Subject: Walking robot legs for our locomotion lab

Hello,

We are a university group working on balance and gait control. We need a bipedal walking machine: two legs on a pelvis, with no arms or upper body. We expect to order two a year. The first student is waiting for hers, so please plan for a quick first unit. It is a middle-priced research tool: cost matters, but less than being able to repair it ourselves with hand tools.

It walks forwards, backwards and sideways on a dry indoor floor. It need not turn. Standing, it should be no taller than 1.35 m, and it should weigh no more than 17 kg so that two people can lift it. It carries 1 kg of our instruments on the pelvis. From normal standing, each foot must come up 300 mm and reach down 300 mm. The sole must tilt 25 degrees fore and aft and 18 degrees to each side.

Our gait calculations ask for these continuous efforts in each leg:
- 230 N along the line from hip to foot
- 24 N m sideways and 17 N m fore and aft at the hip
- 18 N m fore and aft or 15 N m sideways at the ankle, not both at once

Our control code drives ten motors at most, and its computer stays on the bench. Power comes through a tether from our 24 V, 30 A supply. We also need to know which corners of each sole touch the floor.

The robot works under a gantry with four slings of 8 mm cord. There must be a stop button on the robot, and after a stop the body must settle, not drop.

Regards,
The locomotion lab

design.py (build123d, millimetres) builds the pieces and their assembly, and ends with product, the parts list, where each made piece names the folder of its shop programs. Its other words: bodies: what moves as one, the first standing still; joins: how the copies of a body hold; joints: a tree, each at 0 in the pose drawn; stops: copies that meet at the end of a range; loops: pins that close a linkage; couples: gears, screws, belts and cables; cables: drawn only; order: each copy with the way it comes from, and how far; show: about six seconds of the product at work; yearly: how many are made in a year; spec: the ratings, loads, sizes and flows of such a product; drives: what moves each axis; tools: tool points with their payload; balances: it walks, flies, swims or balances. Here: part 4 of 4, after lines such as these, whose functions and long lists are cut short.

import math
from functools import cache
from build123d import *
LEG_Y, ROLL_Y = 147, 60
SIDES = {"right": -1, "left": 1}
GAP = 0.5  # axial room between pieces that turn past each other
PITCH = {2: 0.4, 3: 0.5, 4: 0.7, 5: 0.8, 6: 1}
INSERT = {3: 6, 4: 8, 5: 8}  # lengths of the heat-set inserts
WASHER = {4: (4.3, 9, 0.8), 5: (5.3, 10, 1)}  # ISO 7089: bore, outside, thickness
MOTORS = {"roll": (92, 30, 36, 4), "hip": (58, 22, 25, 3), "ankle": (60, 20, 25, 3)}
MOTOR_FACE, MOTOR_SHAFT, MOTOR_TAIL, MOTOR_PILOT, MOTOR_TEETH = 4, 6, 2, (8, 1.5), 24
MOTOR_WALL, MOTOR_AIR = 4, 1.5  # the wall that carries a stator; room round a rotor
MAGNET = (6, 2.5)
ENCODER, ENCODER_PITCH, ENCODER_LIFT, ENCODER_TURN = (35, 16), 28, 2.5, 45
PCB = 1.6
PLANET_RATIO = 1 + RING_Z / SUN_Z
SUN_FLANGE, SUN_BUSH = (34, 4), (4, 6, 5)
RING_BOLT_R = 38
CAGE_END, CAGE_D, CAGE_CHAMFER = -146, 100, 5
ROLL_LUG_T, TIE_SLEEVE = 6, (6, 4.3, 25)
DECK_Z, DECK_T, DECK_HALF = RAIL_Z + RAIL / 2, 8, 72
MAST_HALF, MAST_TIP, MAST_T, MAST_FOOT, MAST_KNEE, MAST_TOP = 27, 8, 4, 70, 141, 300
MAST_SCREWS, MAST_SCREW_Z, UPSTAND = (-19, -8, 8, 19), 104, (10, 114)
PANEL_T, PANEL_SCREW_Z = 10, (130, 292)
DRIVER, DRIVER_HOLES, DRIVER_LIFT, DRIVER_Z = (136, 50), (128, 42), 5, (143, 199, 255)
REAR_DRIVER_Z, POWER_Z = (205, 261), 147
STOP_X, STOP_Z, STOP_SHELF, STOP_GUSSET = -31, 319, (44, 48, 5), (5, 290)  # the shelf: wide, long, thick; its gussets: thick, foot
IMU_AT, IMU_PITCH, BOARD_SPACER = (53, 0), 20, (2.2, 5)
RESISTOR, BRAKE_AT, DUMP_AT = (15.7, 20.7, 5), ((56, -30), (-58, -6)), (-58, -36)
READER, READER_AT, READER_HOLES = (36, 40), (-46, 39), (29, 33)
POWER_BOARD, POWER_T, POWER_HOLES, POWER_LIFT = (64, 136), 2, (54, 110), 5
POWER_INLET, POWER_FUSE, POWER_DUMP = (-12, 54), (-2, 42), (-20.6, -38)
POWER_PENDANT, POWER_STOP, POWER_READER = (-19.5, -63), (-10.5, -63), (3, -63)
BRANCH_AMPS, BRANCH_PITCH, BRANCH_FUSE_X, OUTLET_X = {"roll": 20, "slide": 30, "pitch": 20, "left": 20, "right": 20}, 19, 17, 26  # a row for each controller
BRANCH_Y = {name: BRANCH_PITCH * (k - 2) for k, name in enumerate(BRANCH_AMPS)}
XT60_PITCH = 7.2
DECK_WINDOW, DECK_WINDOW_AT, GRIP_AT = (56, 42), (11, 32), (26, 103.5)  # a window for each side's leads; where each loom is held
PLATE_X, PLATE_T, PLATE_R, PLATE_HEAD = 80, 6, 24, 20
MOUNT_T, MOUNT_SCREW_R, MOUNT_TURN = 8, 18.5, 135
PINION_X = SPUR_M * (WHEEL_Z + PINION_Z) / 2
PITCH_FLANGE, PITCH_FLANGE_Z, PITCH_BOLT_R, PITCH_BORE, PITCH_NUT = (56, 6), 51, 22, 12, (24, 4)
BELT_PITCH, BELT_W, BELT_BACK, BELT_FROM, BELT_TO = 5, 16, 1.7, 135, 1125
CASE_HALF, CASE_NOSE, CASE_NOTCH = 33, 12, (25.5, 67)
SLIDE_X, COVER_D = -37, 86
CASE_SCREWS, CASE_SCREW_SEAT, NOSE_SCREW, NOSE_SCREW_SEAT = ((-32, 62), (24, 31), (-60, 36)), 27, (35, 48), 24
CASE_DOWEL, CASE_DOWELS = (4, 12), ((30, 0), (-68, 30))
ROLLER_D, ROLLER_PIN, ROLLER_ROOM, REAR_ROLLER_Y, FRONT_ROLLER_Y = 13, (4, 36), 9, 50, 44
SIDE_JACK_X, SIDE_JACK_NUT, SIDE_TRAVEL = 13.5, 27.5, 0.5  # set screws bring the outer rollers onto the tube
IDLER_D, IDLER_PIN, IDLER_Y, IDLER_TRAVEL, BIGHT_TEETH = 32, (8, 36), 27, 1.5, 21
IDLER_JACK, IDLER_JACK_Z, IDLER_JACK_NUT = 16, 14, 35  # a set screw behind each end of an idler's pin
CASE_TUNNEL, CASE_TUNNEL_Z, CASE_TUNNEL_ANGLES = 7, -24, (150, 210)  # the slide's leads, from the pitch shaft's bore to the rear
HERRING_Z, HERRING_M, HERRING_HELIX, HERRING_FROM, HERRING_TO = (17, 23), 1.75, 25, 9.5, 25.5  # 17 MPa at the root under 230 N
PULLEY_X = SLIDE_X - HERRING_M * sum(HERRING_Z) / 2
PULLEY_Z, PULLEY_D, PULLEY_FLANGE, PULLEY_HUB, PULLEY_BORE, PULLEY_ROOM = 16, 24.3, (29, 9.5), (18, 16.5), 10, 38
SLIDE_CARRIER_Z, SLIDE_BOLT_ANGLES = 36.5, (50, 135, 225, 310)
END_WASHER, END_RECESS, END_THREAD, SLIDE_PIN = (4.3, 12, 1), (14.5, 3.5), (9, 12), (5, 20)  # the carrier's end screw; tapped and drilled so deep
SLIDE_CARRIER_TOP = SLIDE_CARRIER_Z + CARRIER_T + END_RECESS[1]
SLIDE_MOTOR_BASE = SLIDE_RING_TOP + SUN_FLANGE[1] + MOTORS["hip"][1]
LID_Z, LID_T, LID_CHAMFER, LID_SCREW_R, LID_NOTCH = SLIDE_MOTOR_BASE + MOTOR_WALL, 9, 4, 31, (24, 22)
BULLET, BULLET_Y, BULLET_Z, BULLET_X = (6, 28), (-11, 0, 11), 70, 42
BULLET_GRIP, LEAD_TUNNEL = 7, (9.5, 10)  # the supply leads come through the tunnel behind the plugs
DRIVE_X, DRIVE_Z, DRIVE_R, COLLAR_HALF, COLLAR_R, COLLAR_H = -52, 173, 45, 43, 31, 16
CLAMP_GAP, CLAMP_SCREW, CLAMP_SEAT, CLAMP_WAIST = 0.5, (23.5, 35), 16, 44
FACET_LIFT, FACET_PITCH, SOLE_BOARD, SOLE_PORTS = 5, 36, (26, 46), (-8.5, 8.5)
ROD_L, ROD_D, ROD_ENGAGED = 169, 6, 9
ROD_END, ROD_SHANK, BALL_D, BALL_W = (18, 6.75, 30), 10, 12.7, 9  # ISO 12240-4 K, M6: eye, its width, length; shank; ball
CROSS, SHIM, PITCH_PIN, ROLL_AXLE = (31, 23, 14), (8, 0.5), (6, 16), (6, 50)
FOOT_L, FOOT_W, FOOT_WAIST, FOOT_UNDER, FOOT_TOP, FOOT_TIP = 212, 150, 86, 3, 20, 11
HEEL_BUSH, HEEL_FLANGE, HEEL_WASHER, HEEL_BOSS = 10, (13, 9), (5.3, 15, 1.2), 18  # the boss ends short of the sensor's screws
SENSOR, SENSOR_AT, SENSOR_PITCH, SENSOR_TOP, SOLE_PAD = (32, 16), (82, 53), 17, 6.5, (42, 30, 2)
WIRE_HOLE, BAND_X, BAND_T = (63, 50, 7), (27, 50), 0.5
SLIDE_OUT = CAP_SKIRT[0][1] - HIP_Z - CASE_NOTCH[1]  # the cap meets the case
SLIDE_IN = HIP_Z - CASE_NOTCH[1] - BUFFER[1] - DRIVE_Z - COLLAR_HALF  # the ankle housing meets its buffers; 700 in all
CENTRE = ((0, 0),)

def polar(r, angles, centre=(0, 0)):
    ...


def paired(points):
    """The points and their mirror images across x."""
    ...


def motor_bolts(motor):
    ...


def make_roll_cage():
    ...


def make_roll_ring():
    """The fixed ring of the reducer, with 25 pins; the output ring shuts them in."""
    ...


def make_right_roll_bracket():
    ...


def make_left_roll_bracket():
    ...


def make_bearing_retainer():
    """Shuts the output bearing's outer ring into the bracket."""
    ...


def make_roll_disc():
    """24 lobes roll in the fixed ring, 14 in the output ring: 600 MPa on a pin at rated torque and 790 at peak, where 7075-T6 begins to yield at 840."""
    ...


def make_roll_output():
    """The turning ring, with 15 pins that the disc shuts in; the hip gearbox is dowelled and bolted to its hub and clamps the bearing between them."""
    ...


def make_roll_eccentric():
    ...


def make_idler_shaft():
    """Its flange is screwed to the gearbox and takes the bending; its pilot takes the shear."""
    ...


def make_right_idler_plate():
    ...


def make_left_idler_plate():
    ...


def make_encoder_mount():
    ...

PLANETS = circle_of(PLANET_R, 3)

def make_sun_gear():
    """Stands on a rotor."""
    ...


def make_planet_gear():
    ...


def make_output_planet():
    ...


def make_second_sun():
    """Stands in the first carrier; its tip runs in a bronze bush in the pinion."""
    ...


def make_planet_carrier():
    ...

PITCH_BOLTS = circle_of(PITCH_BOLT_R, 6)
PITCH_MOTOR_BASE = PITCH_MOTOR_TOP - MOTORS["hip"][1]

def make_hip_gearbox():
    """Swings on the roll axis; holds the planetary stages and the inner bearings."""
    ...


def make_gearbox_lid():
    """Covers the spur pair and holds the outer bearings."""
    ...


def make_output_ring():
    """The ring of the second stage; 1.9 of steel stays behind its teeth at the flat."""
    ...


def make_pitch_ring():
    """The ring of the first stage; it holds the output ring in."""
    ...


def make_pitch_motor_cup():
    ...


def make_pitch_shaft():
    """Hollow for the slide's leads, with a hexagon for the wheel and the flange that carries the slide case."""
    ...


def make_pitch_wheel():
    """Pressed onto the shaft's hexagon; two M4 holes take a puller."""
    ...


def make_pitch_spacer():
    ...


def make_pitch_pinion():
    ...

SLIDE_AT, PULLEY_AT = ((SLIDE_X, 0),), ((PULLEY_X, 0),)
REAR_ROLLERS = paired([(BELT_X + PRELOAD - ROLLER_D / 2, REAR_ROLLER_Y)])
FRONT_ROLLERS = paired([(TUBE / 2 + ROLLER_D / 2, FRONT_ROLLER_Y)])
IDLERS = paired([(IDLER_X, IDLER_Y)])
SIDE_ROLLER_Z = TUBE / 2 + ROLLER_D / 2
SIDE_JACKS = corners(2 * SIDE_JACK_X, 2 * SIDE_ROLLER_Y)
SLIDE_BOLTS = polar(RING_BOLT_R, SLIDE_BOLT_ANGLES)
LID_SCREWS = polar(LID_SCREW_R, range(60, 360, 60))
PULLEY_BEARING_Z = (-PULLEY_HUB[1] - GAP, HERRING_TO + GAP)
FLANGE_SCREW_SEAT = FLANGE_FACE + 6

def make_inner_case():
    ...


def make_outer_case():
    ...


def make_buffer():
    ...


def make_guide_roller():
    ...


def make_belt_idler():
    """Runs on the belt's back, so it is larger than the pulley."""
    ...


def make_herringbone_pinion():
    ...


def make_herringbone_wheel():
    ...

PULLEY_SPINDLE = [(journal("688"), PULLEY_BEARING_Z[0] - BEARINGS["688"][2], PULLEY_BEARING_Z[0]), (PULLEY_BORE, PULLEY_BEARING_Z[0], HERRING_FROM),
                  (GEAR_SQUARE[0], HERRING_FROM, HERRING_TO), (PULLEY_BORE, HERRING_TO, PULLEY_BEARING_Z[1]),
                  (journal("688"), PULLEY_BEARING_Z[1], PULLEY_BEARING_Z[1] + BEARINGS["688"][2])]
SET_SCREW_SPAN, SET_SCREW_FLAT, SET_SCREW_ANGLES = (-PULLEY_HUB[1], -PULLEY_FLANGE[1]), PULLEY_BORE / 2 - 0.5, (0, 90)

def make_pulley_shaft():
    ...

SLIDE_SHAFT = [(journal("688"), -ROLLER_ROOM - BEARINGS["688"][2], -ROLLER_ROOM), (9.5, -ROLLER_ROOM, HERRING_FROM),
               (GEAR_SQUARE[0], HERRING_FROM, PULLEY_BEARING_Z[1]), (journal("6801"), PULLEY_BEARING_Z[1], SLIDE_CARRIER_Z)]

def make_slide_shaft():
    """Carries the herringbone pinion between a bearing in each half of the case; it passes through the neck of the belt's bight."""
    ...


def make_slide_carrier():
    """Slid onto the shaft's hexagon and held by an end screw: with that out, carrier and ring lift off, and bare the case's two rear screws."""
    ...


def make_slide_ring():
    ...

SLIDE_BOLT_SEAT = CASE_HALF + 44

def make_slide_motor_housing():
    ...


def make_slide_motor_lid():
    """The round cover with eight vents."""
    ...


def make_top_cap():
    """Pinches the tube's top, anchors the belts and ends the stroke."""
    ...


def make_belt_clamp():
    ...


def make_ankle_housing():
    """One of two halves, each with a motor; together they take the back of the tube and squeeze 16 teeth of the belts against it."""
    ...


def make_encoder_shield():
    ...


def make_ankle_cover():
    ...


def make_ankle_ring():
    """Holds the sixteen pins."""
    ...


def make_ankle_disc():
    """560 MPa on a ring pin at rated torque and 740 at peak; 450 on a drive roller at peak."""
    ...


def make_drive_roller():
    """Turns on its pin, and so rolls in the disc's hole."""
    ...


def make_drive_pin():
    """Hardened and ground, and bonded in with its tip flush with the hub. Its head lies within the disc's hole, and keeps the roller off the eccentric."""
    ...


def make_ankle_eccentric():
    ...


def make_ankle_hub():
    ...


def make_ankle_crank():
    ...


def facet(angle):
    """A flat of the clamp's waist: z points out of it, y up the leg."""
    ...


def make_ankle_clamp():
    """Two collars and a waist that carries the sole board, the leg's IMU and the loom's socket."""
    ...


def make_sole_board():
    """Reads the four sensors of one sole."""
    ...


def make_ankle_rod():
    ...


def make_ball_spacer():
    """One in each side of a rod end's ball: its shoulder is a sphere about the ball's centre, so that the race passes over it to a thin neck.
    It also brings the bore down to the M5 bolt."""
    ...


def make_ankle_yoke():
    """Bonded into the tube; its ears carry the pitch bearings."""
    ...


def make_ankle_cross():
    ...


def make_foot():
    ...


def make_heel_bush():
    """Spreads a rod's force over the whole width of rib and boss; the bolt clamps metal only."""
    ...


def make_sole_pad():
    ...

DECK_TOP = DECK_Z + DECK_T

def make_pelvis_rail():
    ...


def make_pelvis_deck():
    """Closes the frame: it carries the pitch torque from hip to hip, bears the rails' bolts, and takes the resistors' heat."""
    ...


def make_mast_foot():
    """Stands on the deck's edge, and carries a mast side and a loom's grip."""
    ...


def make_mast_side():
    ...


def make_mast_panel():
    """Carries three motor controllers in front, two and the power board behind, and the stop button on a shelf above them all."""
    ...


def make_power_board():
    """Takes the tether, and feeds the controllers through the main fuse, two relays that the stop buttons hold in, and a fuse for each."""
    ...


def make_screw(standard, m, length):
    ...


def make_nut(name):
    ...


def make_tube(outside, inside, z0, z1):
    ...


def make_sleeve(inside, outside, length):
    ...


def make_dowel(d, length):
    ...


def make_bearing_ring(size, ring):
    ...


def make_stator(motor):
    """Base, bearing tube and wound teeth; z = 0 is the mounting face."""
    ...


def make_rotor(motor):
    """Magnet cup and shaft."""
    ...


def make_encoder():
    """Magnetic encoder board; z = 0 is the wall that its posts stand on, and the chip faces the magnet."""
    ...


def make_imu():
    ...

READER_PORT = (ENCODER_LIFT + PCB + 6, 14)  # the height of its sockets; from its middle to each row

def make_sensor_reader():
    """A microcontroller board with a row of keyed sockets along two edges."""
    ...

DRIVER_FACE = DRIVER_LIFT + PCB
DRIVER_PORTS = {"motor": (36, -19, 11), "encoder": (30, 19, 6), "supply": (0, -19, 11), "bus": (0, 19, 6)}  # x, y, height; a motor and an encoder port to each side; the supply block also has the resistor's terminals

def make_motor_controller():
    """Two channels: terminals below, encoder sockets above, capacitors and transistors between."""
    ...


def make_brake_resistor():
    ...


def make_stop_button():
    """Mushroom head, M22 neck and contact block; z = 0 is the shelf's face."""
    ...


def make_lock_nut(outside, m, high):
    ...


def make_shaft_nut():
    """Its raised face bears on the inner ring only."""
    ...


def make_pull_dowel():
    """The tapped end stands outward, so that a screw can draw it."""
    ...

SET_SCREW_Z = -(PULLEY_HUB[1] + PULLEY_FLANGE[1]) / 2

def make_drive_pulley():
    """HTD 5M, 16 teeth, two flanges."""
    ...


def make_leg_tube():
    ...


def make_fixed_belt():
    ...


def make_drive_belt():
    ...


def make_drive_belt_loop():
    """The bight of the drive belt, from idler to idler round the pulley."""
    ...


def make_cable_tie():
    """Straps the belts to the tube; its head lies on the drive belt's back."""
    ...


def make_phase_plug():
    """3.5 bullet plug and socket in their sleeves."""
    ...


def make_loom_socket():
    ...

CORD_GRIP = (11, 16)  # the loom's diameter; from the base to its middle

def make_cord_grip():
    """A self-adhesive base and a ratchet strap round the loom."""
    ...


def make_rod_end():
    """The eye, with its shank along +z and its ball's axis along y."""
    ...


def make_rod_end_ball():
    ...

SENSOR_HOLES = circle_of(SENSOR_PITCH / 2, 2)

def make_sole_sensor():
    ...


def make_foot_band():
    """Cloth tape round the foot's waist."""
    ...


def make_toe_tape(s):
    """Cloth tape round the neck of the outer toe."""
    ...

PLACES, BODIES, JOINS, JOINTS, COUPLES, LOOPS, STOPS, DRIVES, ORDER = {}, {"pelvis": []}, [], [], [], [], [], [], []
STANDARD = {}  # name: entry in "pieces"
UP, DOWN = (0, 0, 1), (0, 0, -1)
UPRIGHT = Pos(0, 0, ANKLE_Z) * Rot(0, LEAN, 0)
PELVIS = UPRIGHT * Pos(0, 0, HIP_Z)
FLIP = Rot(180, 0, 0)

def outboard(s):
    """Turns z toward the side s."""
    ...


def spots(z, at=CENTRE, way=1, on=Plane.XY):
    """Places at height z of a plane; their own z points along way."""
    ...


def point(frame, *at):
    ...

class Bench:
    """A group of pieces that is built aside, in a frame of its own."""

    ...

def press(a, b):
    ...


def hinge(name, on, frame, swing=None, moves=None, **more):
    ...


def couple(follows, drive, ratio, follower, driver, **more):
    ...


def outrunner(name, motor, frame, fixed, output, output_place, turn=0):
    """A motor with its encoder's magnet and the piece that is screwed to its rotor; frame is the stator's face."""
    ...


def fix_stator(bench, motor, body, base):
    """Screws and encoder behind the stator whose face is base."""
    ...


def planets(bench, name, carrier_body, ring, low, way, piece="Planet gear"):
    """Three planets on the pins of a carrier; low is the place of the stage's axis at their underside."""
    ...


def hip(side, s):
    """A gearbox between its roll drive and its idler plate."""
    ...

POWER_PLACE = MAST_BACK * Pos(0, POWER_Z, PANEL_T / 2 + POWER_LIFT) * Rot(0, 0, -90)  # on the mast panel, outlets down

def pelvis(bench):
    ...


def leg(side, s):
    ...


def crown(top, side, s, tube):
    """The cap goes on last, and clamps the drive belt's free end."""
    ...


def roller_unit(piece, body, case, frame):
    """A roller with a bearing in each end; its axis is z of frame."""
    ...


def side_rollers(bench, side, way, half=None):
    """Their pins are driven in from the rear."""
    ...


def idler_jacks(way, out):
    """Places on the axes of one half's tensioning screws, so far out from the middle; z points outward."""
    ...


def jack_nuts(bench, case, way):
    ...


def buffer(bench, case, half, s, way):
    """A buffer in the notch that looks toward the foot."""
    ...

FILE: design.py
def slide(top, side, s):
    """The case on the pitch flange, the leg in the case, and the drive between them."""
    frame, case = PELVIS * Pos(0, s * LEG_Y, 0) * outboard(s), side + " case"
    pulley_body, carrier_body, local = side + " pulley", side + " slide carrier", PELVIS.inverse() * frame
    axis, spindle = Pos(SLIDE_X, 0, 0), Pos(PULLEY_X, 0, 0)
    limb, tube, belt, housing = leg(side, s)

    inner = Bench(side + " inner case", frame)
    half = inner.one("Inner case", case)
    inner.inserts(4, case, spots(0, paired(CASE_SCREWS)), half)
    inner.inserts(3, case, spots(0, paired([NOSE_SCREW])), half)
    inner.dowels(CASE_DOWEL, case, spots(-CASE_DOWEL[1] / 2, CASE_DOWELS), half)
    buffer(inner, case, half, s, -1)
    jack_nuts(inner, case, -1)
    side_rollers(inner, side, -1, half)
    for k, at in enumerate(REAR_ROLLERS + FRONT_ROLLERS + IDLERS, 1):
        body, (piece, size, host) = f"{side} roller {k}", ("Belt idler", IDLER_PIN, None) if at in IDLERS else ("Guide roller", ROLLER_PIN, half)
        unit, shell, rings = roller_unit(piece, body, case, frame * Pos(*at, 0))
        pin = unit.dowels(size, case, spots(-size[1] / 2), host)[0]
        for ring in rings:
            press(ring, pin)
        inner.take(unit, UP, 25)
        # The rollers only guide: the rear ones sink into the belt, which presses the tube onto the front ones.
        COUPLES.append({"follows": body, "drive": side + " slide", "between": [shell, tube if at in FRONT_ROLLERS else belt], "friction": True})

    outer = Bench(side + " outer case", frame)
    cover = outer.one("Outer case", case)
    outer.inserts(3, case, spots(CASE_HALF, polar(RING_BOLT_R, SLIDE_BOLT_ANGLES, SLIDE_AT[0])), cover)
    pad = buffer(outer, case, cover, s, 1)
    jack_nuts(outer, case, 1)
    for x, y in SIDE_JACKS:
        outer.tuck("Plain nut M3", case, Pos(x, y, SIDE_JACK_NUT), (-x, 0, 0), (0, 0, -CASE_HALF))
    side_rollers(outer, side, 1)

    # Gears and bearings are pressed onto their shafts on the bench; the two shafts go into the case together, in mesh.
    gears = Bench(side + " herringbone pair", frame * spindle)
    shaft = gears.one("Pulley shaft", pulley_body)
    wheel = gears.one("Herringbone wheel", pulley_body, travel=25, press=shaft)
    pulley = gears.one("Drive pulley", pulley_body, way=DOWN, travel=40)
    set_screw = Plane.YZ.location * Pos(0, SET_SCREW_Z, SET_SCREW_FLAT + 4)
    for a in SET_SCREW_ANGLES:
        gears.screws(4, 4, pulley_body, [Rot(0, 0, a) * set_screw], "ISO4026")
    gears.bearing("688", Pos(0, 0, PULLEY_SPINDLE[0][1]), pulley_body, case, shaft, half, DOWN, 10)
    gears.bearing("688", Pos(0, 0, PULLEY_BEARING_Z[1]), pulley_body, case, shaft, cover, UP, 10)
    driver = Bench(side + " slide shaft", frame * axis)
    stub = driver.one("Slide shaft", carrier_body)
    pinion = driver.one("Herringbone pinion", carrier_body, way=DOWN, travel=45, press=stub)
    driver.bearing("688", Pos(0, 0, SLIDE_SHAFT[0][1]), carrier_body, case, stub, half, DOWN, 10)
    driver.bearing("6801", Pos(0, 0, PULLEY_BEARING_Z[1]), carrier_body, case, stub, cover, UP, 25)
    gears.take(driver, (1, 0, 0), 10)

    top.take(inner, UP, 20)
    top.screws(4, 12, case, [local * at for at in spots(FLANGE_SCREW_SEAT, PITCH_BOLTS)], sunk=40, washer=True)
    top.take(limb, (0, s, 0), 120)
    top.take(gears, UP, 60)
    loop = top.place("Drive belt loop", case, [local])  # the belt is fast at the ankle only; its free end is threaded round idlers and pulley
    top.steps.append({"put": loop, "in_place": "threaded"})
    top.take(outer, UP, 55)
    top.screws(4, 35, case, [local * at for at in spots(CASE_SCREW_SEAT, paired(CASE_SCREWS))])
    top.screws(3, 30, case, [local * at for at in spots(NOSE_SCREW_SEAT, paired([NOSE_SCREW]))])
    top.screws(3, 6, case, [local * at for at in spots(SIDE_ROLLER_Z + ROLLER_PIN[0] / 2 + 6, SIDE_JACKS)], "ISO4026")
    cap = crown(top, side, s, tube)
    for way in (1, -1):
        for place in idler_jacks(way, IDLER_Y + IDLER_PIN[0] / 2 + IDLER_JACK):
            top.screws(4, IDLER_JACK, case, [local * place], "ISO4026")

    ring = top.one("Slide ring", case, local * axis, UP, 20)
    spider = Bench(side + " slide carrier", frame * axis)
    carrier = spider.one("Slide carrier", carrier_body)
    spider.dowels(SLIDE_PIN, carrier_body, spots(SLIDE_CARRIER_Z, PLANETS), carrier)
    top.take(spider, UP, 25)
    recess = local * axis * Pos(0, 0, SLIDE_CARRIER_TOP - END_RECESS[1])
    top.one("End washer", carrier_body, recess, UP, 20)
    top.screws(4, 8, carrier_body, [recess * Pos(0, 0, END_WASHER[2])], "ISO7380", sunk=10)
    stage_gears = planets(top, side + " slide", carrier_body, ring, local * axis * Pos(0, 0, SLIDE_CARRIER_TOP + GAP), UP)

    base = Pos(0, 0, SLIDE_MOTOR_BASE) * FLIP
    motor, pair, sun = outrunner(side + " slide", "hip", frame * axis * base, case, "Sun gear", Pos(0, 0, MOTORS["hip"][1]))
    can = motor.one("Slide motor housing", case, base.inverse(), UP, 35)
    motor.inserts(3, case, [base.inverse() * at for at in spots(LID_Z, LID_SCREWS)], can)
    motor.many("Phase plug", case, [base.inverse() * at for at in spots(BULLET_X, [(y, BULLET_Z) for y in BULLET_Y], 1, Plane.YZ)], UP, 15, glue=can)
    fix_stator(motor, "hip", case, Rot(0, 0, 2 * ENCODER_TURN))
    top.take(motor, DOWN, 25)
    top.screws(3, 50, case, [local * axis * at for at in spots(SLIDE_BOLT_SEAT, SLIDE_BOLTS)])
    top.one("Slide motor lid", case, local * axis, UP, 15)
    top.screws(3, 10, case, [local * axis * at for at in spots(LID_Z + LID_T - 4, LID_SCREWS)])

    hinge(pulley_body, case, frame * spindle)
    hinge(carrier_body, case, frame * axis * Pos(0, 0, CASE_HALF))
    couple(pulley_body, side + " slide", -s * 360 / (PULLEY_Z * BELT_PITCH), pulley, belt, belt=loop[0])
    couple(carrier_body, pulley_body, -HERRING_Z[1] / HERRING_Z[0], pinion, wheel)
    couple(side + " slide rotor", carrier_body, -PLANET_RATIO, sun, stage_gears[0])
    STOPS.extend([{"joint": side + " slide", "at": SLIDE_OUT, "between": [cap, cover]}, {"joint": side + " slide", "at": -SLIDE_IN, "between": [housing, pad]}])
    DRIVES.append({"joint": side + " slide", "by": pair, "rated": 230, "peak": 460, "speed": 1340})  # 18 N/A at 15 and 30 A, less 15 % in gears and belt; 24 V


def build():
    robot = Bench("robot", PELVIS)
    for side, s in SIDES.items():
        robot.take(hip(side, s), DOWN, 120)
    pelvis(robot)
    for side, s in SIDES.items():
        slide(robot, side, s)
    ORDER.extend(robot.steps)


build()


def copies(name, shape):
    return [place * shape for place in PLACES[name]]


# ======================================================================== wiring
# Rails
#   24 V, 30 A (60 A for a second): bench supply -> XT60 on the power board -> 30 A blade fuse -> relays K2 and K1 in series -> five branches.
#       That is 720 W, both slides at rated force and full speed; the controllers together limit what they draw to it. A gait asks for about a third.
#       Each branch has its own blade fuse and an XT60 outlet (30 A, 60 A for a burst): 30 A and a 12 AWG pair for the slides' controller,
#       20 A and a 14 AWG pair for each of the others, whose supply current is limited to that.
#       K1 closes first and charges the controllers through 10 ohm; K2 then bridges that resistor.
#       Both coils are fed through a 1 A fuse, the stop button on top of the mast and the socket for the operator's stop pendant, all in series,
#       so either button or a broken lead opens both relays. The pendant lies by the computer, and is left out with it.
#       When K1 drops it puts the 1 ohm dump resistor across the rail. That brakes all motors: the pelvis sinks at 0.4 m/s onto the buffers.
#       The 2 ohm resistors on controllers 1 and 5 take what the motors feed back while they run.
#   24 V, 0.1 A: from the 1 A fuse to the sensor reader, always on. It switches both coils, reads the rail, and so finds a welded contact;
#       after a stop, or 20 ms without a command, it leaves them off until the operator resets it.
#   3.3 V, 0.3 A: from each controller to its two encoders, and from the sensor reader to the IMUs, the sole boards and the roll output encoders.
# Controllers (100 A peak a channel; a roll motor draws 20 A rated and 36 A peak, the others 15 and 30 A, through three 16 AWG silicone wires)
#   1, front low: both hip pitch motors and their encoders.
#   2 and 3, front: the two ankle motors of the right and of the left leg and their encoders, through that leg's loom.
#   4, rear: both hip roll motors and their encoders.   5, rear top: both slide motors and their encoders, through the hollow pitch shafts.
# Sensor reader, on the deck: the pelvis IMU and both roll output encoders; through each loom the leg's IMU and its sole board, which reads four contact sensors.
#   A CAN lead links it and the controllers; the computer plugs into the last. There are no brakes or fans.
# The motors' encoders give a place within one turn, and the robot is zeroed in its slings: hip roll by its output encoder, hip pitch by the IMUs
#   of pelvis and leg, a slide against its buffers, an ankle with its sole flat on the floor.
RED, WHITE, BRAID = "#d8383c rubber", "white rubber", "black rubber"
CONTROLLERS = {"pitch": (1, DRIVER_Z[0]), "right": (1, DRIVER_Z[1]), "left": (1, DRIVER_Z[2]), "roll": (-1, REAR_DRIVER_Z[0]), "slide": (-1, REAR_DRIVER_Z[1])}
CABLES = []


def on(body, frame, *points):
    return [(body, (frame * Pos(*p)).position) for p in points]


def lead(d, finish, *stretches):
    """A cable through points on bodies; at each it points from the one before to the one after."""
    stations = [station for stretch in stretches for station in stretch]
    at = [p for _, p in stations]
    ways = [(b - a).normalized() for a, b in zip(at, at[1:])]
    ways = [ways[0], *((a + b).normalized() for a, b in zip(ways, ways[1:])), ways[-1]]
    CABLES.append({"d": d, "finish": finish, "through": [[body, [round(v, 2) for v in p], [round(v, 3) for v in way]] for (body, p), way in zip(stations, ways)]})


def port(controller, name, s=0):
    """The top of a terminal or socket, in the pelvis."""
    (face, z), (x, y, high) = CONTROLLERS[controller], DRIVER_PORTS[name]
    return (face * (PANEL_T / 2 + DRIVER_FACE + high), s * x, z + y)


def reader(side, y):
    """A socket of the sensor reader, in its front (1) or rear (-1) row."""
    return (READER_AT[0] + side * READER_PORT[1], READER_AT[1] + y, DECK_TOP + READER_PORT[0])


def wire_pelvis():
    board = PELVIS * Plane.YZ.location * POWER_PLACE * Pos(0, 0, POWER_T)
    fixed = lambda *points: on("pelvis", PELVIS, *points)
    outlet = lambda at, high=14: on("pelvis", board, (*at, 0), (*at, high))
    resistor = lambda at, k: [(at[0] + 5 * k, at[1] - 10, DECK_TOP + RESISTOR[2] + up) for up in (9, 0)]
    for k, finish in ((1, RED), (-1, BRAID)):
        for lane, (name, row) in enumerate(BRANCH_Y.items()):
            (x, _, z), y, end = port(name, "supply"), -row - k * XT60_PITCH / 2, -3 - 2.4 * k
            if x < 0:
                way = [(-50 - 3 * lane, y, 134), (-48 - 6 * lane, (y + end) / 2, z - 28), (-46, end, z - 8), (-33, end, z)]
            elif name == "pitch":
                way = [(-45, y, 108), (-34, y, 97), (20, y, 97), (42, end, 104), (42, end, z - 6), (32, end, z)]
            else:
                way = [(-45, y, 108), (-34, y, 97), (-16, 0.8 * y, 101), (22, 0.6 * y, 103), (37 + 2 * lane, 0.6 * y, 124), (37 + 2 * lane, end - 6, z - 26), (42, end, z - 6), (32, end, z)]
            lead(4.5 if name == "slide" else 3.5, finish, outlet((OUTLET_X, row + k * XT60_PITCH / 2), 22), fixed(*way, (x, end, z)))
        lead(2, finish, outlet((POWER_STOP[0] + 1.25 * k, POWER_STOP[1])),
             fixed((-40, 65 + k, 172), (-52, 52 + k, 215), (-50, 20 + k, 254), (STOP_X, 3 * k, STOP_Z - 44), (STOP_X, 3 * k, STOP_Z - 32)))
        x, _, z = port("pitch", "supply")
        lead(2, finish, fixed((x, 5 + k, z), (34, 5 + k, z + 2), (52, 2 * k - 6, 126), (BRAKE_AT[0][0] + 4 * k, -32, 118), *resistor(BRAKE_AT[0], k)))
        x, _, z = port("slide", "supply")
        lead(2, finish, fixed((x, 5 + k, z), (-40, 5 + k, z + 4), (-62, 2 + k, 210), (BRAKE_AT[1][0] - 4 + 2 * k, -12, 135), *resistor(BRAKE_AT[1], k)))
        lead(2, finish, outlet((POWER_DUMP[0] + 2.5 * k, POWER_DUMP[1])), fixed((-38, 24, 166 - 2 * k), (-46, -16, 156 - 2 * k), (DUMP_AT[0] + 3 * k, -42, 130), *resistor(DUMP_AT, k)))
    lead(3, WHITE, outlet(POWER_READER), fixed((-50, 62, 138), (-62, 42, 126), (-60, 30, 112), reader(-1, -9)))
    lead(2, WHITE, fixed(reader(1, -11), (-24, 24, 108), (0, 14, 106), (42, 5, 110), (IMU_AT[0] + 4, 0, DECK_TOP + ENCODER_LIFT + PCB + 4)))
    lead(2, WHITE, fixed(reader(-1, 9), (-66, 50, 130), (-60, 36, 190), (-30, 8, 222), port("roll", "bus")))
    for a, b in (("pitch", "right"), ("right", "left"), ("roll", "slide")):
        (x, _, z0), (_, _, z1) = port(a, "bus"), port(b, "bus")
        lead(2, WHITE, fixed((x, 3, z0), (1.6 * x, 10, z0 + 10), (1.6 * x, 10, z1 - 10), (x, 3, z1)))
    lead(2, WHITE, fixed(port("slide", "bus"), (-24, 7, 281), (-19, 13, 288), (-9, 5, MAST_TOP - 10), (0, 0, MAST_TOP - 11), (14, 0, MAST_TOP - 11), (25, 0, 283), port("left", "bus")))


def wire_side(side, s):
    def along(body, frame):
        return lambda *points: on(body, frame, *[(x, s * y, z) for x, y, z in points])

    fixed, swung = along("pelvis", PELVIS), along(side + " hip", PELVIS)
    case = along(side + " case", PELVIS * Pos(0, s * LEG_Y, 0))
    shank_frame = UPRIGHT * Pos(0, s * LEG_Y, 0)
    shank, sole = along(side + " leg", shank_frame), along(side + " foot", Pos(0, s * LEG_Y, 0))
    start = lambda controller, name: on("pelvis", PELVIS, port(controller, name, s))
    stand = MOTOR_WALL + ENCODER_LIFT + PCB  # from a stator's face to the back of its encoder

    lead(5, RED, start("roll", "motor"), fixed((-48, 40, 172), (-88, 52, 112), (-118, 60, 74), (-146, 60, 65), (-161, 60, 50), (-147, 60, 35.5), (CAGE_END + MOTOR_WALL + 6, 60, 35)))
    lead(2, WHITE, start("roll", "encoder"), fixed((-34, 40, 206), (-52, 68, 130), (-100, 80, 70), (-148, 86, 42), (-156, 78, 0), (-154, 76, -60),  # its slack hangs behind the cage
                                                   (-158, 75, -99), (-145, 74, -115), (-133, 73, -98), (-154, 70, -56), (-159, 66, -10), (CAGE_END + MOTOR_WALL - stand, 63, 4)))
    under_panel = lambda y: on("pelvis", PELVIS, reader(1, y), (-24, READER_AT[1] + y - 2, 109), (-4, 22 + y / 2 + 12 * s, 109))
    lead(2, WHITE, under_panel(3 * s - 3), fixed((26, 22, 109), (52, 46, 108), (92, 54, 98), (120, 58, 52), (127, 60, -10), (119, 60, -46), (109, 60, -26), (106, 60, -2),
                                                 (PLATE_X + PLATE_T + MOUNT_T + ENCODER_LIFT + PCB, 60, 5)))

    base = ROLL_Y + PITCH_MOTOR_BASE
    lead(5, RED, start("pitch", "motor"), fixed((33, 32, 112), (30, 26, 88), (40, 18, 70), (56, 12, 60)), swung((53, 12, 49), (PINION_X + 3, base + 1, 42), (PINION_X, base + 1, 20.5)))
    lead(2, WHITE, start("pitch", "encoder"), fixed((28, 24, 150), (26, 18, 110), (24, 16, 82), (10, 5, 56)), swung((20, 3, 30), (32, 3, 16), (PINION_X, base - stand, 4)))

    plugs_end, tunnel, lid = SLIDE_X + BULLET_X + BULLET[1], SLIDE_X + BULLET_X - LEAD_TUNNEL[0] / 2, LID_Z + LID_T
    # The slide's leads pass through the pitch shaft and twist there as the case turns over; they leave by the case's two tunnels, and never cross the leg's sweep
    def through_shaft(angle, off):
        reach = ((-off, -77), (-off, -40), (4.4 - off, -28.4), (15 - off, CASE_TUNNEL_Z), (45, CASE_TUNNEL_Z), (78, CASE_TUNNEL_Z), (90, -18), (95, -4))
        return case(*[(x, y, z) for r, y in reach for x, z in polar(r, [angle])])

    lead(5, RED, start("slide", "motor"), fixed((-38, 42, 234), (-46, 57, 190), (-45, 56, 130), (-34, 54, 111), (-18, 46, 106), (-9, 36, 94), (-7, 28, 76)),
         swung((-3, 17, 40), (-2, 19, 12), (0, 36, 1)), through_shaft(CASE_TUNNEL_ANGLES[1], 2.5),
         case((-82, 30, -54), (-74, 64, -66), (-56, 86, -92), (-28, 92, -127), (16, 90, -122), (20, 78, -84), (tunnel, BULLET_Z, -46)))
    for k, z in enumerate(BULLET_Y):
        reach, lane = 18 + 6 * k, BULLET_Z + 3 * (0, 1, -1)[k]
        lead(3, RED, case((tunnel, BULLET_Z, -46), (tunnel - 2, lane, -32), (tunnel - 2.5, lane, z - 9), (tunnel, (lane + BULLET_Z) / 2, z - 2), (SLIDE_X + BULLET_X, BULLET_Z, z)))
        lead(3.2, RED, case((plugs_end, BULLET_Z, z), (plugs_end + reach / 2, BULLET_Z + 1, z - 2), (plugs_end + reach, 78, z / 2 - 17), (plugs_end + 8, 90 + 2 * k, -28 - k),
                            (16, 92, -16 + 3 * k), (2, 89, 3.4 * k - 3.4), (SLIDE_X + 20.5, SLIDE_MOTOR_BASE - 1, 3.4 * k - 3.4)))
    lead(2, WHITE, start("slide", "encoder"), fixed((-30, 42, 270), (-42, 62, 200), (-41, 60, 132), (-32, 57, 108), (-16, 50, 103), (-7, 42, 92), (-9, 33, 74)),
         swung((-8, 21, 40), (-6, 22, 8), (-2, 36, -2)), through_shaft(CASE_TUNNEL_ANGLES[0], 3.5),
         case((-74, 40, 53), (-30, 62, 54), (30, 74, 54), (46, 86, 10), (60, 94, -52), (44, 98, -92), (22, 100, -100), (20, 100, -40), (12, 99, -3), (-4, lid - 4, 6),
              (SLIDE_X + 20, lid - 6.5, 0), (SLIDE_X + 9, lid - 7, -2)))

    # The loom drops between the gearboxes, crosses the leg and hangs in a bight beside the foot
    socket = shank_frame * Pos(0, 0, DRIVE_Z) * facet(45 * s).location * Pos(0, 0, FACET_LIFT)
    plug = lambda *points: on(side + " leg", socket, *points)
    z, eye = port(side, "motor")[2], DECK_HALF - UPSTAND[0] - CORD_GRIP[1]
    held = [(GRIP_AT[0], eye, GRIP_AT[1] + k) for k in (4, 0, -4)]
    lead(CORD_GRIP[0], BRAID, start(side, "motor"), fixed((34, 44, z - 24), (34, 49, 138), *held, (20, 40, 80), (2, 22, 66), (-14, 6, 44), (-14, 6, -62), (14, 92, -118), (36, 178, -160)),
         shank((10, 46, 385), (-33, 70, 263), (-82, 82, 125), (-97, 85, 76), (-70, 84, 42), (-34, 77, 66), (2, 58, 122)), plug((0, -14, 24), (0, -5, 11)))
    lead(5, RED, on("pelvis", PELVIS, port(side, "motor", -s)), fixed((31, -24, z - 4), (32, 12, z - 8), (31, 40, z - 12)))  # the second motor's phases join it
    lead(3, WHITE, under_panel(3 * s + 8), fixed((20, 26, 108), (31, 36, 122), (32, 44, 136)))  # and the lead of the leg's IMU and sole board
    for t in (1, -1):
        lead(2, WHITE, on("pelvis", PELVIS, port(side, "encoder", t * s)), fixed((26, 18 + 16 * t, z + 26), (27, 38, z + 2)))

    rim = DRIVE_Z + 21
    # The leads go round the place where the buffers land
    lead(4, RED, plug((0, 2, 11)), shank((22, 46, 166), (-8, 57, 176), (-34, 52, 216), (-48, 31, 230), (DRIVE_X, 12, 221), (DRIVE_X, 11, rim)))
    lead(4, RED, plug((0, 9, 11)), shank((36, 22, 205), (38, 0, 209), (25, -30, 209), (-4, -43, 214), (-34, -42, 221), (-48, -27, 230), (DRIVE_X, -12, 221), (DRIVE_X, -11, rim)))
    for t in (1, -1):
        way = [(30, 26, 210), (8, 28, 221)] if t > 0 else [(33, 18, 210), (27, -6, 220), (6, -27, 221)]
        lead(1.6, WHITE, plug((3 * t, 11, 11)), shank(*way, (-16, 37 * t, 220), (-40, 36 * t, 224), (-60, 8 * t, 225), (-60, 4 * t, 205), (-56, 4 * t, DRIVE_Z + 8)))
    board = shank_frame * Pos(0, 0, DRIVE_Z) * facet(-45 * s).location * Pos(0, 0, FACET_LIFT + PCB)
    for k, finish in ((1, RED), (-1, BRAID)):
        lead(1.6, finish, plug((k, -10, 11)), shank((40, 14, 158 + k), (42, -14, 165 + k)), on(side + " leg", board, (SOLE_PORTS[0], k, 12), (SOLE_PORTS[0], k, 0)))
    lead(1.6, WHITE, plug((0, 6, 11)), shank((37, 20, 178), (38, 9, 175)), on(side + " leg", shank_frame, (CLAMP_WAIST / 2 + ENCODER_LIFT + PCB + 4, 4, DRIVE_Z)))
    for k, (i, t) in enumerate(((1, 1), (1, -1), (-1, 1), (-1, -1))):
        x, y = i * WIRE_HOLE[0], t * WIRE_HOLE[1]
        over = [(x - 8, y - 6 * t, 32), (36, 26 * t, 44)] if i > 0 else [(x + 8, y + 3 * t, 30), (-12, 46 * t, 36), (16, 32 * t, 50)]
        for core in (0.7, -0.7):
            on_foot = [(u, v + core, w) for u, v, w in ((x + 3 * i, y, 5), (x, y, FOOT_TOP), *over)]
            lead(1.2, WHITE, sole(*on_foot), shank((30 + 2 * k, 10 * t + core, 62), (24 + 2 * k, core - 4 * t, 100), (38 + k, core - 20, 135)),
                 on(side + " leg", board, (SOLE_PORTS[1], 4 * k - 6 + core, 14), (SOLE_PORTS[1], 4 * k - 6 + core, 0)))


wire_pelvis()
for side_name, side_sign in SIDES.items():
    wire_side(side_name, side_sign)


if __name__ == "__main__":
    assembly = Compound(children=[
        *copies("Roll cage", make_roll_cage()),  # Roll cage
        *copies("Roll ring", make_roll_ring()),  # Roll ring
        *copies("Roll disc", make_roll_disc()),  # Roll disc
        *copies("Right roll bracket", make_right_roll_bracket()),  # Right roll bracket
        *copies("Left roll bracket", make_left_roll_bracket()),  # Left roll bracket
        *copies("Roll output", make_roll_output()),  # Roll output
        *copies("Roll eccentric", make_roll_eccentric()),  # Roll eccentric
        *copies("Idler shaft", make_idler_shaft()),  # Idler shaft
        *copies("Right idler plate", make_right_idler_plate()),  # Right idler plate
        *copies("Left idler plate", make_left_idler_plate()),  # Left idler plate
        *copies("Encoder mount", make_encoder_mount()),  # Encoder mount
        *copies("Sun gear", make_sun_gear()),  # Sun gear
        *copies("Planet gear", make_planet_gear()),  # Planet gear
        *copies("Planet carrier", make_planet_carrier()),  # Planet carrier
        *copies("Second sun", make_second_sun()),  # Second sun
        *copies("Output planet", make_output_planet()),  # Output planet
        *copies("Hip gearbox", make_hip_gearbox()),  # Hip gearbox
        *copies("Gearbox lid", make_gearbox_lid()),  # Gearbox lid
        *copies("Pitch ring", make_pitch_ring()),  # Pitch ring
        *copies("Pitch motor cup", make_pitch_motor_cup()),  # Pitch motor cup
        *copies("Pitch shaft", make_pitch_shaft()),  # Pitch shaft
        *copies("Pitch wheel", make_pitch_wheel()),  # Pitch wheel
        *copies("Pitch spacer", make_pitch_spacer()),  # Pitch spacer
        *copies("Pitch pinion", make_pitch_pinion()),  # Pitch pinion
        *copies("Inner case", make_inner_case()),  # Inner case
        *copies("Outer case", make_outer_case()),  # Outer case
        *copies("Guide roller", make_guide_roller()),  # Guide roller
        *copies("Herringbone pinion", make_herringbone_pinion()),  # Herringbone pinion
        *copies("Herringbone wheel", make_herringbone_wheel()),  # Herringbone wheel
        *copies("Pulley shaft", make_pulley_shaft()),  # Pulley shaft
        *copies("Slide shaft", make_slide_shaft()),  # Slide shaft
        *copies("Slide ring", make_slide_ring()),  # Slide ring
        *copies("Slide motor housing", make_slide_motor_housing()),  # Slide motor housing
        *copies("Slide motor lid", make_slide_motor_lid()),  # Slide motor lid
        *copies("Top cap", make_top_cap()),  # Top cap
        *copies("Belt clamp", make_belt_clamp()),  # Belt clamp
        *copies("Ankle housing", make_ankle_housing()),  # Ankle housing
        *copies("Ankle cover", make_ankle_cover()),  # Ankle cover
        *copies("Ankle ring", make_ankle_ring()),  # Ankle ring
        *copies("Ankle disc", make_ankle_disc()),  # Ankle disc
        *copies("Ankle eccentric", make_ankle_eccentric()),  # Ankle eccentric
        *copies("Ankle hub", make_ankle_hub()),  # Ankle hub
        *copies("Ankle crank", make_ankle_crank()),  # Ankle crank
        *copies("Ankle clamp", make_ankle_clamp()),  # Ankle clamp
        *copies("Sole board", make_sole_board()),  # Sole board
        *copies("Ankle rod", make_ankle_rod()),  # Ankle rod
        *copies("Ankle yoke", make_ankle_yoke()),  # Ankle yoke
        *copies("Ankle cross", make_ankle_cross()),  # Ankle cross
        *copies("Foot", make_foot()),  # Foot
        *copies("Sole pad", make_sole_pad()),  # Sole pad
        *copies("Pelvis rail", make_pelvis_rail()),  # Pelvis rail
        *copies("Pelvis deck", make_pelvis_deck()),  # Pelvis deck
        *copies("Mast side", make_mast_side()),  # Mast side
        *copies("Mast panel", make_mast_panel()),  # Mast panel
        *copies("Power board", make_power_board()),  # Power board
        *copies("Output ring", make_output_ring()),  # Output ring
        *copies("Belt idler", make_belt_idler()),  # Belt idler
        *copies("Buffer", make_buffer()),  # Buffer
        *copies("Encoder shield", make_encoder_shield()),  # Encoder shield
        *copies("Heel bush", make_heel_bush()),  # Heel bush
        *copies("Bearing retainer", make_bearing_retainer()),  # Bearing retainer
        *copies("Slide carrier", make_slide_carrier()),  # Slide carrier
        *copies("Drive roller", make_drive_roller()),  # Drive roller
        *copies("Ball spacer", make_ball_spacer()),  # Ball spacer
        *copies("Mast foot", make_mast_foot()),  # Mast foot
        *copies("Roll stator", make_stator("roll")),  # Roll stator
        *copies("Roll rotor", make_rotor("roll")),  # Roll rotor
        *copies("Hip stator", make_stator("hip")),  # Hip stator
        *copies("Hip rotor", make_rotor("hip")),  # Hip rotor
        *copies("Ankle stator", make_stator("ankle")),  # Ankle stator
        *copies("Ankle rotor", make_rotor("ankle")),  # Ankle rotor
        *copies("Encoder", make_encoder()),  # Encoder
        *copies("IMU", make_imu()),  # IMU
        *copies("Motor controller", make_motor_controller()),  # Motor controller

        *copies("Brake resistor", make_brake_resistor()),  # Brake resistor
        *copies("Dump resistor", make_brake_resistor()),  # Dump resistor
        *copies("Sensor reader", make_sensor_reader()),  # Sensor reader
        *copies("Stop button", make_stop_button()),  # Stop button
        *copies("Stop button nut", make_lock_nut(29, 22, 4)),  # Stop button nut
        *copies("Shaft nut", make_shaft_nut()),  # Shaft nut
        *copies("End washer", make_sleeve(*END_WASHER)),  # End washer
        *copies("Board spacer", make_sleeve(*BOARD_SPACER, ENCODER_LIFT)),  # Board spacer
        *copies("Cable tie", make_cable_tie()),  # Cable tie
        *copies("Sun bush", make_sleeve(*SUN_BUSH)),  # Sun bush
        *copies("Heel washer", make_sleeve(*HEEL_WASHER)),  # Heel washer
        *copies("Shim", make_tube(SHIM[0], 6.1, 0, SHIM[1])),  # Shim
        *copies("Tie sleeve", make_tube(*TIE_SLEEVE[:2], 0, TIE_SLEEVE[2])),  # Tie sleeve
        *copies("Drive pin", make_drive_pin()),  # Drive pin
        *copies("Pull dowel", make_pull_dowel()),  # Pull dowel
        *copies("Drive pulley", make_drive_pulley()),  # Drive pulley
        *copies("Leg tube", make_leg_tube()),  # Leg tube
        *copies("Fixed belt", make_fixed_belt()),  # Fixed belt
        *copies("Drive belt", make_drive_belt()),  # Drive belt
        *copies("Drive belt loop", make_drive_belt_loop()),  # Drive belt loop
        *copies("Phase plug", make_phase_plug()),  # Phase plug
        *copies("Loom socket", make_loom_socket()),  # Loom socket
        *copies("Cord grip", make_cord_grip()),  # Cord grip
        *copies("Rod end", make_rod_end()),  # Rod end
        *copies("Rod end ball", make_rod_end_ball()),  # Rod end ball
        *copies("Sole sensor", make_sole_sensor()),  # Sole sensor
        *copies("Foot band", make_foot_band()),  # Foot band
        *copies("Right toe tape", make_toe_tape(SIDES["right"])),  # Right toe tape
        *copies("Left toe tape", make_toe_tape(SIDES["left"])),  # Left toe tape
        *copies("Bearing 6002 inner", make_bearing_ring("6002", "inner")),  # Bearing 6002 inner
        *copies("Bearing 6002 outer", make_bearing_ring("6002", "outer")),  # Bearing 6002 outer
        *copies("Bearing 608 inner", make_bearing_ring("608", "inner")),  # Bearing 608 inner
        *copies("Bearing 608 outer", make_bearing_ring("608", "outer")),  # Bearing 608 outer
        *copies("Bearing 687 inner", make_bearing_ring("687", "inner")),  # Bearing 687 inner
        *copies("Bearing 687 outer", make_bearing_ring("687", "outer")),  # Bearing 687 outer
        *copies("Bearing 6801 inner", make_bearing_ring("6801", "inner")),  # Bearing 6801 inner
        *copies("Bearing 6801 outer", make_bearing_ring("6801", "outer")),  # Bearing 6801 outer
        *copies("Bearing 6802 inner", make_bearing_ring("6802", "inner")),  # Bearing 6802 inner
        *copies("Bearing 6802 outer", make_bearing_ring("6802", "outer")),  # Bearing 6802 outer
        *copies("Bearing 6804 inner", make_bearing_ring("6804", "inner")),  # Bearing 6804 inner
        *copies("Bearing 6804 outer", make_bearing_ring("6804", "outer")),  # Bearing 6804 outer
        *copies("Bearing 6806 inner", make_bearing_ring("6806", "inner")),  # Bearing 6806 inner
        *copies("Bearing 6806 outer", make_bearing_ring("6806", "outer")),  # Bearing 6806 outer
        *copies("Bearing 6807 inner", make_bearing_ring("6807", "inner")),  # Bearing 6807 inner
        *copies("Bearing 6807 outer", make_bearing_ring("6807", "outer")),  # Bearing 6807 outer
        *copies("Bearing 6810 inner", make_bearing_ring("6810", "inner")),  # Bearing 6810 inner
        *copies("Bearing 6810 outer", make_bearing_ring("6810", "outer")),  # Bearing 6810 outer
        *copies("Bearing 684 inner", make_bearing_ring("684", "inner")),  # Bearing 684 inner
        *copies("Bearing 684 outer", make_bearing_ring("684", "outer")),  # Bearing 684 outer
        *copies("Bearing F686 inner", make_bearing_ring("F686", "inner")),  # Bearing F686 inner
        *copies("Bearing F686 outer", make_bearing_ring("F686", "outer")),  # Bearing F686 outer
        *copies("Bearing 688 inner", make_bearing_ring("688", "inner")),  # Bearing 688 inner
        *copies("Bearing 688 outer", make_bearing_ring("688", "outer")),  # Bearing 688 outer
        *copies("Button screw M3x10", make_screw("ISO7380", 3, 10)),  # Button screw M3x10
        *copies("Button screw M3x8", make_screw("ISO7380", 3, 8)),  # Button screw M3x8
        *copies("Button screw M4x8", make_screw("ISO7380", 4, 8)),  # Button screw M4x8
        *copies("Cap screw M2x6", make_screw("ISO4762", 2, 6)),  # Cap screw M2x6
        *copies("Cap screw M2x8", make_screw("ISO4762", 2, 8)),  # Cap screw M2x8
        *copies("Cap screw M3x10", make_screw("ISO4762", 3, 10)),  # Cap screw M3x10
        *copies("Cap screw M3x20", make_screw("ISO4762", 3, 20)),  # Cap screw M3x20
        *copies("Cap screw M3x30", make_screw("ISO4762", 3, 30)),  # Cap screw M3x30
        *copies("Cap screw M3x50", make_screw("ISO4762", 3, 50)),  # Cap screw M3x50
        *copies("Cap screw M4x12", make_screw("ISO4762", 4, 12)),  # Cap screw M4x12
        *copies("Cap screw M4x14", make_screw("ISO4762", 4, 14)),  # Cap screw M4x14
        *copies("Cap screw M4x16", make_screw("ISO4762", 4, 16)),  # Cap screw M4x16
        *copies("Cap screw M4x20", make_screw("ISO4762", 4, 20)),  # Cap screw M4x20
        *copies("Cap screw M4x25", make_screw("ISO4762", 4, 25)),  # Cap screw M4x25
        *copies("Cap screw M4x30", make_screw("ISO4762", 4, 30)),  # Cap screw M4x30
        *copies("Cap screw M4x35", make_screw("ISO4762", 4, 35)),  # Cap screw M4x35
        *copies("Cap screw M4x50", make_screw("ISO4762", 4, 50)),  # Cap screw M4x50
        *copies("Cap screw M4x70", make_screw("ISO4762", 4, 70)),  # Cap screw M4x70
        *copies("Cap screw M5x20", make_screw("ISO4762", 5, 20)),  # Cap screw M5x20
        *copies("Cap screw M5x22", make_screw("ISO4762", 5, 22)),  # Cap screw M5x22
        *copies("Cap screw M5x60", make_screw("ISO4762", 5, 60)),  # Cap screw M5x60
        *copies("Countersunk screw M3x12", make_screw("ISO10642", 3, 12)),  # Countersunk screw M3x12
        *copies("Countersunk screw M3x6", make_screw("ISO10642", 3, 6)),  # Countersunk screw M3x6
        *copies("Countersunk screw M3x8", make_screw("ISO10642", 3, 8)),  # Countersunk screw M3x8
        *copies("Countersunk screw M4x10", make_screw("ISO10642", 4, 10)),  # Countersunk screw M4x10
        *copies("Dowel 3x10", make_dowel(3, 10)),  # Dowel 3x10
        *copies("Dowel 4x12", make_dowel(4, 12)),  # Dowel 4x12
        *copies("Dowel 4x16", make_dowel(4, 16)),  # Dowel 4x16
        *copies("Dowel 4x30", make_dowel(4, 30)),  # Dowel 4x30
        *copies("Dowel 4x36", make_dowel(4, 36)),  # Dowel 4x36
        *copies("Dowel 5x16", make_dowel(5, 16)),  # Dowel 5x16
        *copies("Dowel 5x20", make_dowel(5, 20)),  # Dowel 5x20
        *copies("Dowel 6x16", make_dowel(6, 16)),  # Dowel 6x16
        *copies("Dowel 6x20", make_dowel(6, 20)),  # Dowel 6x20
        *copies("Dowel 6x50", make_dowel(6, 50)),  # Dowel 6x50
        *copies("Dowel 8x36", make_dowel(8, 36)),  # Dowel 8x36
        *copies("Encoder magnet", make_tube(MAGNET[0], 0, 0, MAGNET[1])),  # Encoder magnet
        *copies("Insert M3", make_tube(4, 3, -INSERT[3], 0)),  # Insert M3
        *copies("Insert M4", make_tube(5, 4, -INSERT[4], 0)),  # Insert M4
        *copies("Insert M5", make_tube(6, 5, -INSERT[5], 0)),  # Insert M5
        *copies("Nut M4", make_nut("Nut M4")),  # Nut M4
        *copies("Nut M6", make_nut("Nut M6")),  # Nut M6
        *copies("Plain nut M3", make_nut("Plain nut M3")),  # Plain nut M3
        *copies("Plain nut M4", make_nut("Plain nut M4")),  # Plain nut M4
        *copies("Lock nut M5", make_nut("Lock nut M5")),  # Lock nut M5
        *copies("Washer M4", make_sleeve(*WASHER[4])),  # Washer M4
        *copies("Washer M5", make_sleeve(*WASHER[5])),  # Washer M5
        *copies("Set screw M3x6", make_screw("ISO4026", 3, 6)),  # Set screw M3x6
        *copies("Set screw M4x4", make_screw("ISO4026", 4, 4)),  # Set screw M4x4
        *copies("Set screw M4x10", make_screw("ISO4026", 4, 10)),  # Set screw M4x10
        *copies("Set screw M4x16", make_screw("ISO4026", 4, 16)),  # Set screw M4x16
        *copies("Tapping screw 2.2x6.5", make_screw("TAPPING", 2.2, 6.5)),  # Tapping screw 2.2x6.5
        *copies("Tapping screw 2.9x13", make_screw("TAPPING", 2.9, 13)),  # Tapping screw 2.9x13
        *copies("Tapping screw 2.9x9.5", make_screw("TAPPING", 2.9, 9.5)),  # Tapping screw 2.9x9.5
    ])

BLUE, BLACK, NYLON, HARD_COAT = "#1252d8 plastic", "black plastic", "#d9d9d4 plastic", "#55564f aluminium"
MADE = {  # name: material, finish. What carries a stator is nylon or ASA, for its heat
    "Roll cage": ("PA12", BLACK), "Roll ring": ("acetal (POM)", BLUE), "Roll disc": ("aluminium 7075-T6", HARD_COAT),
    "Right roll bracket": ("PETG", BLUE), "Left roll bracket": ("PETG", BLUE),
    "Roll output": ("PA12", NYLON), "Roll eccentric": ("steel C45", "steel"), "Idler shaft": ("stainless steel 303", "stainless steel"),
    "Right idler plate": ("aluminium 6061-T6", "aluminium"), "Left idler plate": ("aluminium 6061-T6", "aluminium"), "Encoder mount": ("PA12", BLUE),
    "Sun gear": ("PA12", NYLON), "Planet gear": ("PA12", NYLON), "Planet carrier": ("aluminium 7075-T6", "aluminium"),
    "Second sun": ("alloy steel 42CrMo4", "steel"), "Output planet": ("brass C360", "brass"),
    "Hip gearbox": ("PETG", BLUE), "Gearbox lid": ("PETG", BLUE), "Pitch ring": ("PA12", NYLON), "Pitch motor cup": ("PA12", BLUE),
    "Pitch shaft": ("aluminium 7075-T6", "aluminium"), "Pitch wheel": ("alloy steel 42CrMo4", "steel"), "Pitch spacer": ("aluminium 6061-T6", "aluminium"),
    "Pitch pinion": ("alloy steel 42CrMo4", "steel"),
    "Inner case": ("PETG", BLUE), "Outer case": ("PETG", BLUE), "Guide roller": ("acetal (POM)", BLACK),
    "Herringbone pinion": ("PA12", NYLON), "Herringbone wheel": ("PA12", NYLON), "Pulley shaft": ("steel C45", "steel"), "Slide shaft": ("steel C45", "steel"),
    "Slide ring": ("PA12", "#26282c plastic"), "Slide motor housing": ("PA12", BLUE), "Slide motor lid": ("PETG", BLUE),
    "Top cap": ("ASA", BLACK), "Belt clamp": ("stainless steel 304", "stainless steel"),
    "Ankle housing": ("ASA", BLUE), "Ankle cover": ("ASA", BLUE), "Ankle ring": ("PA12", NYLON), "Ankle disc": ("aluminium 7075-T6", HARD_COAT),
    "Ankle eccentric": ("steel C45", "steel"), "Ankle hub": ("aluminium 6061-T6", "aluminium"), "Ankle crank": ("aluminium 6061-T6", "aluminium"),
    "Ankle clamp": ("ASA", BLUE), "Sole board": ("FR4", "green"), "Ankle rod": ("stainless steel 304", "stainless steel"),
    "Ankle yoke": ("PA12", "#bfc0bc plastic"), "Ankle cross": ("aluminium 7075-T6", "aluminium"), "Foot": ("PETG", BLUE), "Sole pad": ("rubber NR", "black rubber"),
    "Pelvis rail": ("aluminium 6063-T6", "aluminium"), "Pelvis deck": ("aluminium 6061-T6", "#17181a aluminium"), "Mast side": ("acetal (POM)", BLACK), "Mast panel": ("PETG", BLACK),
    "Power board": ("FR4", "green"), "Output ring": ("steel C45", "blackened steel"), "Belt idler": ("acetal (POM)", BLACK), "Buffer": ("rubber NR", "black rubber"),
    "Encoder shield": ("steel DC01", "zinc steel"), "Heel bush": ("stainless steel 303", "stainless steel"),
    "Bearing retainer": ("aluminium 6061-T6", "aluminium"), "Slide carrier": ("aluminium 7075-T6", "aluminium"), "Drive roller": ("phosphor bronze", "bronze"),
    "Ball spacer": ("alloy steel 42CrMo4", "blackened steel"), "Mast foot": ("PETG", BLACK), "Drive pin": ("tool steel O1", "steel")}


def bought(name, material, finish, grams, threads=()):
    return {"bought": name, "material": material, "finish": finish, "grams": grams} | ({"threads": list(threads)} if threads else {})


def tapped(m, z0, z1, at=CENTRE, pitch=None, male=False):
    return [{"male": male, "d": m, "pitch": pitch or PITCH[m], "from": [x, y, z0], "to": [x, y, z1]} for x, y in at]


def motor_parts(motor, name, grams):
    _, length, _, m = MOTORS[motor]
    return {motor.capitalize() + " stator": bought(name, "steel", "copper", round(0.6 * grams), tapped(m, 0, MOTOR_FACE, motor_bolts(motor))),
            motor.capitalize() + " rotor": bought(name, "steel", "aluminium", round(0.4 * grams), tapped(m, length, length - MOTOR_FACE, motor_bolts(motor)))}


BELT = "open timing belt HTD 5M x 16, chloroprene with glass cord"
DRIVE_BELT = f"{BELT}, cut to {BELT_TO - BELT_FROM + BIGHT_TEETH * BELT_PITCH}"
ROD_JOINT = "rod end ISO 12240-4 K, M6 female"
TAPE = bought("cloth tape 23 wide", "fabric", "#1c1c1e plastic", 2) | {"flexible": True}
BOUGHT = {
    **motor_parts("roll", "brushless outrunner motor 9225, 160 rpm/V, 24 V 36 A", 420),
    **motor_parts("hip", "brushless outrunner motor 5010, 274 rpm/V, 24 V 30 A", 211),
    **motor_parts("ankle", "brushless outrunner motor 5208, 335 rpm/V, 24 V 30 A", 170),
    "Encoder": bought("magnetic encoder board 35 x 16, 14 bit, SPI, 3.3 V 15 mA", "FR4", "green plastic", 4),
    "IMU": bought("inertial sensor board 26 x 15, SPI, 3.3 V 13 mA", "FR4", "#1a3a8c plastic", 3),
    "Motor controller": bought("two-channel brushless motor controller ODrive 3.6, 24 V, 100 A peak a motor, on spacers", "FR4", "#15171a plastic", 120),
    "Brake resistor": bought("brake resistor TO-247, 2 ohm 100 W, insulated base", "PA6", BLACK, 5),
    "Dump resistor": bought("power resistor TO-247, 1 ohm 100 W, insulated base", "PA6", BLACK, 5),
    "Sensor reader": bought("microcontroller board 36 x 40 with CAN and watchdog, 7 to 28 V in, 3.3 V SPI", "FR4", "#15171a plastic", 12),
    "Stop button": bought("latching emergency stop switch 22 mm, normally closed, 24 V 2 A", "PA6", "#c0281e plastic", 45, tapped(22, 0, -12, pitch=1, male=True)),
    "Stop button nut": bought("panel nut M22x1", "PA6", BLACK, 2, tapped(22, 0, 4, pitch=1)),
    "Shaft nut": bought("thin hexagon lock nut M20x1, 24 across flats", "steel", "blackened steel", 6, tapped(20, 0, PITCH_NUT[1], pitch=1)),
    "End washer": bought("large washer ISO 7093 M4", "steel", "zinc steel", 0.8),
    "Board spacer": bought("spacer sleeve 2.2 x 5 x 2.5", "PA6", NYLON, 0.1),
    "Cable tie": bought("cable tie 2.5 x 160, low head", "PA6", BLACK, 0.4) | {"flexible": True},
    "Shim": bought("shim ring 6x8x0.5", "steel", "steel", 0.1),
    "Sun bush": bought("plain bearing bush ISO 2795 4x6x5, oil-filled", "sintered bronze", "bronze", 0.5),
    "Heel washer": bought("large washer ISO 7093 M5", "steel", "zinc steel", 1.5),
    "Tie sleeve": bought("spacer sleeve 4.3 x 6 x 25", "aluminium 6061-T6", "aluminium", 1),
    "Pull dowel": bought("dowel pin with inside thread ISO 8735 6x16", "bearing steel 100Cr6", "steel", 3),
    "Drive pulley": bought("timing pulley HTD 5M, 16 teeth, 16 wide, bore 10", "aluminium 6061-T6", "aluminium", 20,
                           [{"male": False, "d": 4, "pitch": PITCH[4], "from": point(Rot(0, 0, a), PULLEY_HUB[0] / 2, 0, SET_SCREW_Z),
                             "to": point(Rot(0, 0, a), PULLEY_BORE / 2, 0, SET_SCREW_Z)} for a in SET_SCREW_ANGLES]),
    "Leg tube": bought("octagonal carbon fibre tube 35 x 1.5, cut to 1112", "carbon fibre", "#121314 plastic", 290),
    "Fixed belt": bought(f"{BELT}, cut to {BELT_TO - BELT_FROM}", "rubber CR", "black rubber", 60),
    "Drive belt": bought(DRIVE_BELT, "rubber CR", "black rubber", 57),
    "Drive belt loop": bought(DRIVE_BELT, "rubber CR", "black rubber", 10),
    "Phase plug": bought("bullet plug and socket 3.5 mm, 50 A", "brass C360", "#e0b23a plastic", 2),
    "Loom socket": bought("keyed panel socket, 6 x 15 A (30 A peak) and 16 signal pins", "PA6", "#e0a82a plastic", 12),
    "Cord grip": bought("self-adhesive cord grip for 11 mm cable", "PA6", BLACK, 1),
    "Rod end": bought(ROD_JOINT, "steel", "zinc steel", 19, tapped(ROD_D, ROD_END[2], ROD_END[2] - ROD_ENGAGED - 3)),
    "Rod end ball": bought(ROD_JOINT, "steel", "chrome", 6),
    "Sole sensor": bought("piezoresistive contact force sensor 500 N", "stainless steel 304", "blackened steel", 8, tapped(2, SENSOR_TOP, SOLE_PAD[2], SENSOR_HOLES)),
    "Foot band": TAPE, "Right toe tape": TAPE | {"bought": "cloth tape 16 wide", "grams": 1}, "Left toe tape": TAPE | {"bought": "cloth tape 16 wide", "grams": 1}}


def both(**moves):
    """The same move for both sides."""
    return {f"{side} {joint.replace('_', ' ')}": value for side in SIDES for joint, value in moves.items()}


def stride(forward, swing, lift):
    """One leg lifted and swung forward, the other pushing back; the soles stay level."""
    moves = {}
    for side, s in SIDES.items():
        angle = -swing if side == forward else swing
        moves |= {f"{side} hip pitch": s * angle, f"{side} ankle pitch": -angle, f"{side} slide": -lift if side == forward else 0}
    return moves


product = {
    "name": "Knee-less bipedal walking robot",
    "yearly": 2,
    "pieces": {name: {"folder": name.lower().replace(" ", "_"), "material": material, "finish": finish} for name, (material, finish) in MADE.items()} | BOUGHT | STANDARD,
    "bodies": BODIES, "joins": JOINS, "joints": JOINTS, "stops": STOPS, "loops": LOOPS, "couples": COUPLES, "drives": DRIVES,
    "tools": [{"on": "Pelvis deck-1", "at": point(PELVIS, 0, 0, DECK_TOP), "payload_kg": 1}],
    "balances": True,  # it has no holding brakes: without power the pelvis sinks slowly onto its buffers, or into the slings of its gantry
    "cables": CABLES,
    "order": ORDER,
    "show": [
        {"move": both(slide=-200), "seconds": 0.9},
        {"move": both(slide=0), "seconds": 0.7},
        {"move": stride("right", 0, 160), "seconds": 0.5},
        {"move": stride("right", 18, 0), "seconds": 0.6},
        {"move": stride("left", 0, 160), "seconds": 0.6},
        {"move": stride("left", 18, 0), "seconds": 0.6},
        {"move": stride("right", 0, 120), "seconds": 0.6},
        {"move": both(hip_roll=-7, ankle_roll=7), "seconds": 0.6},
        {"move": both(hip_roll=0, ankle_roll=0, slide=0), "seconds": 0.7}],
    "spec": {"grams": 15000, "volts": 24, "size": [None, None, 1200],
             "loads": [{"joint": drive["joint"], "newtons" if drive["joint"].endswith("slide") else "newton_metres": drive["rated"]} for drive in DRIVES]},
}
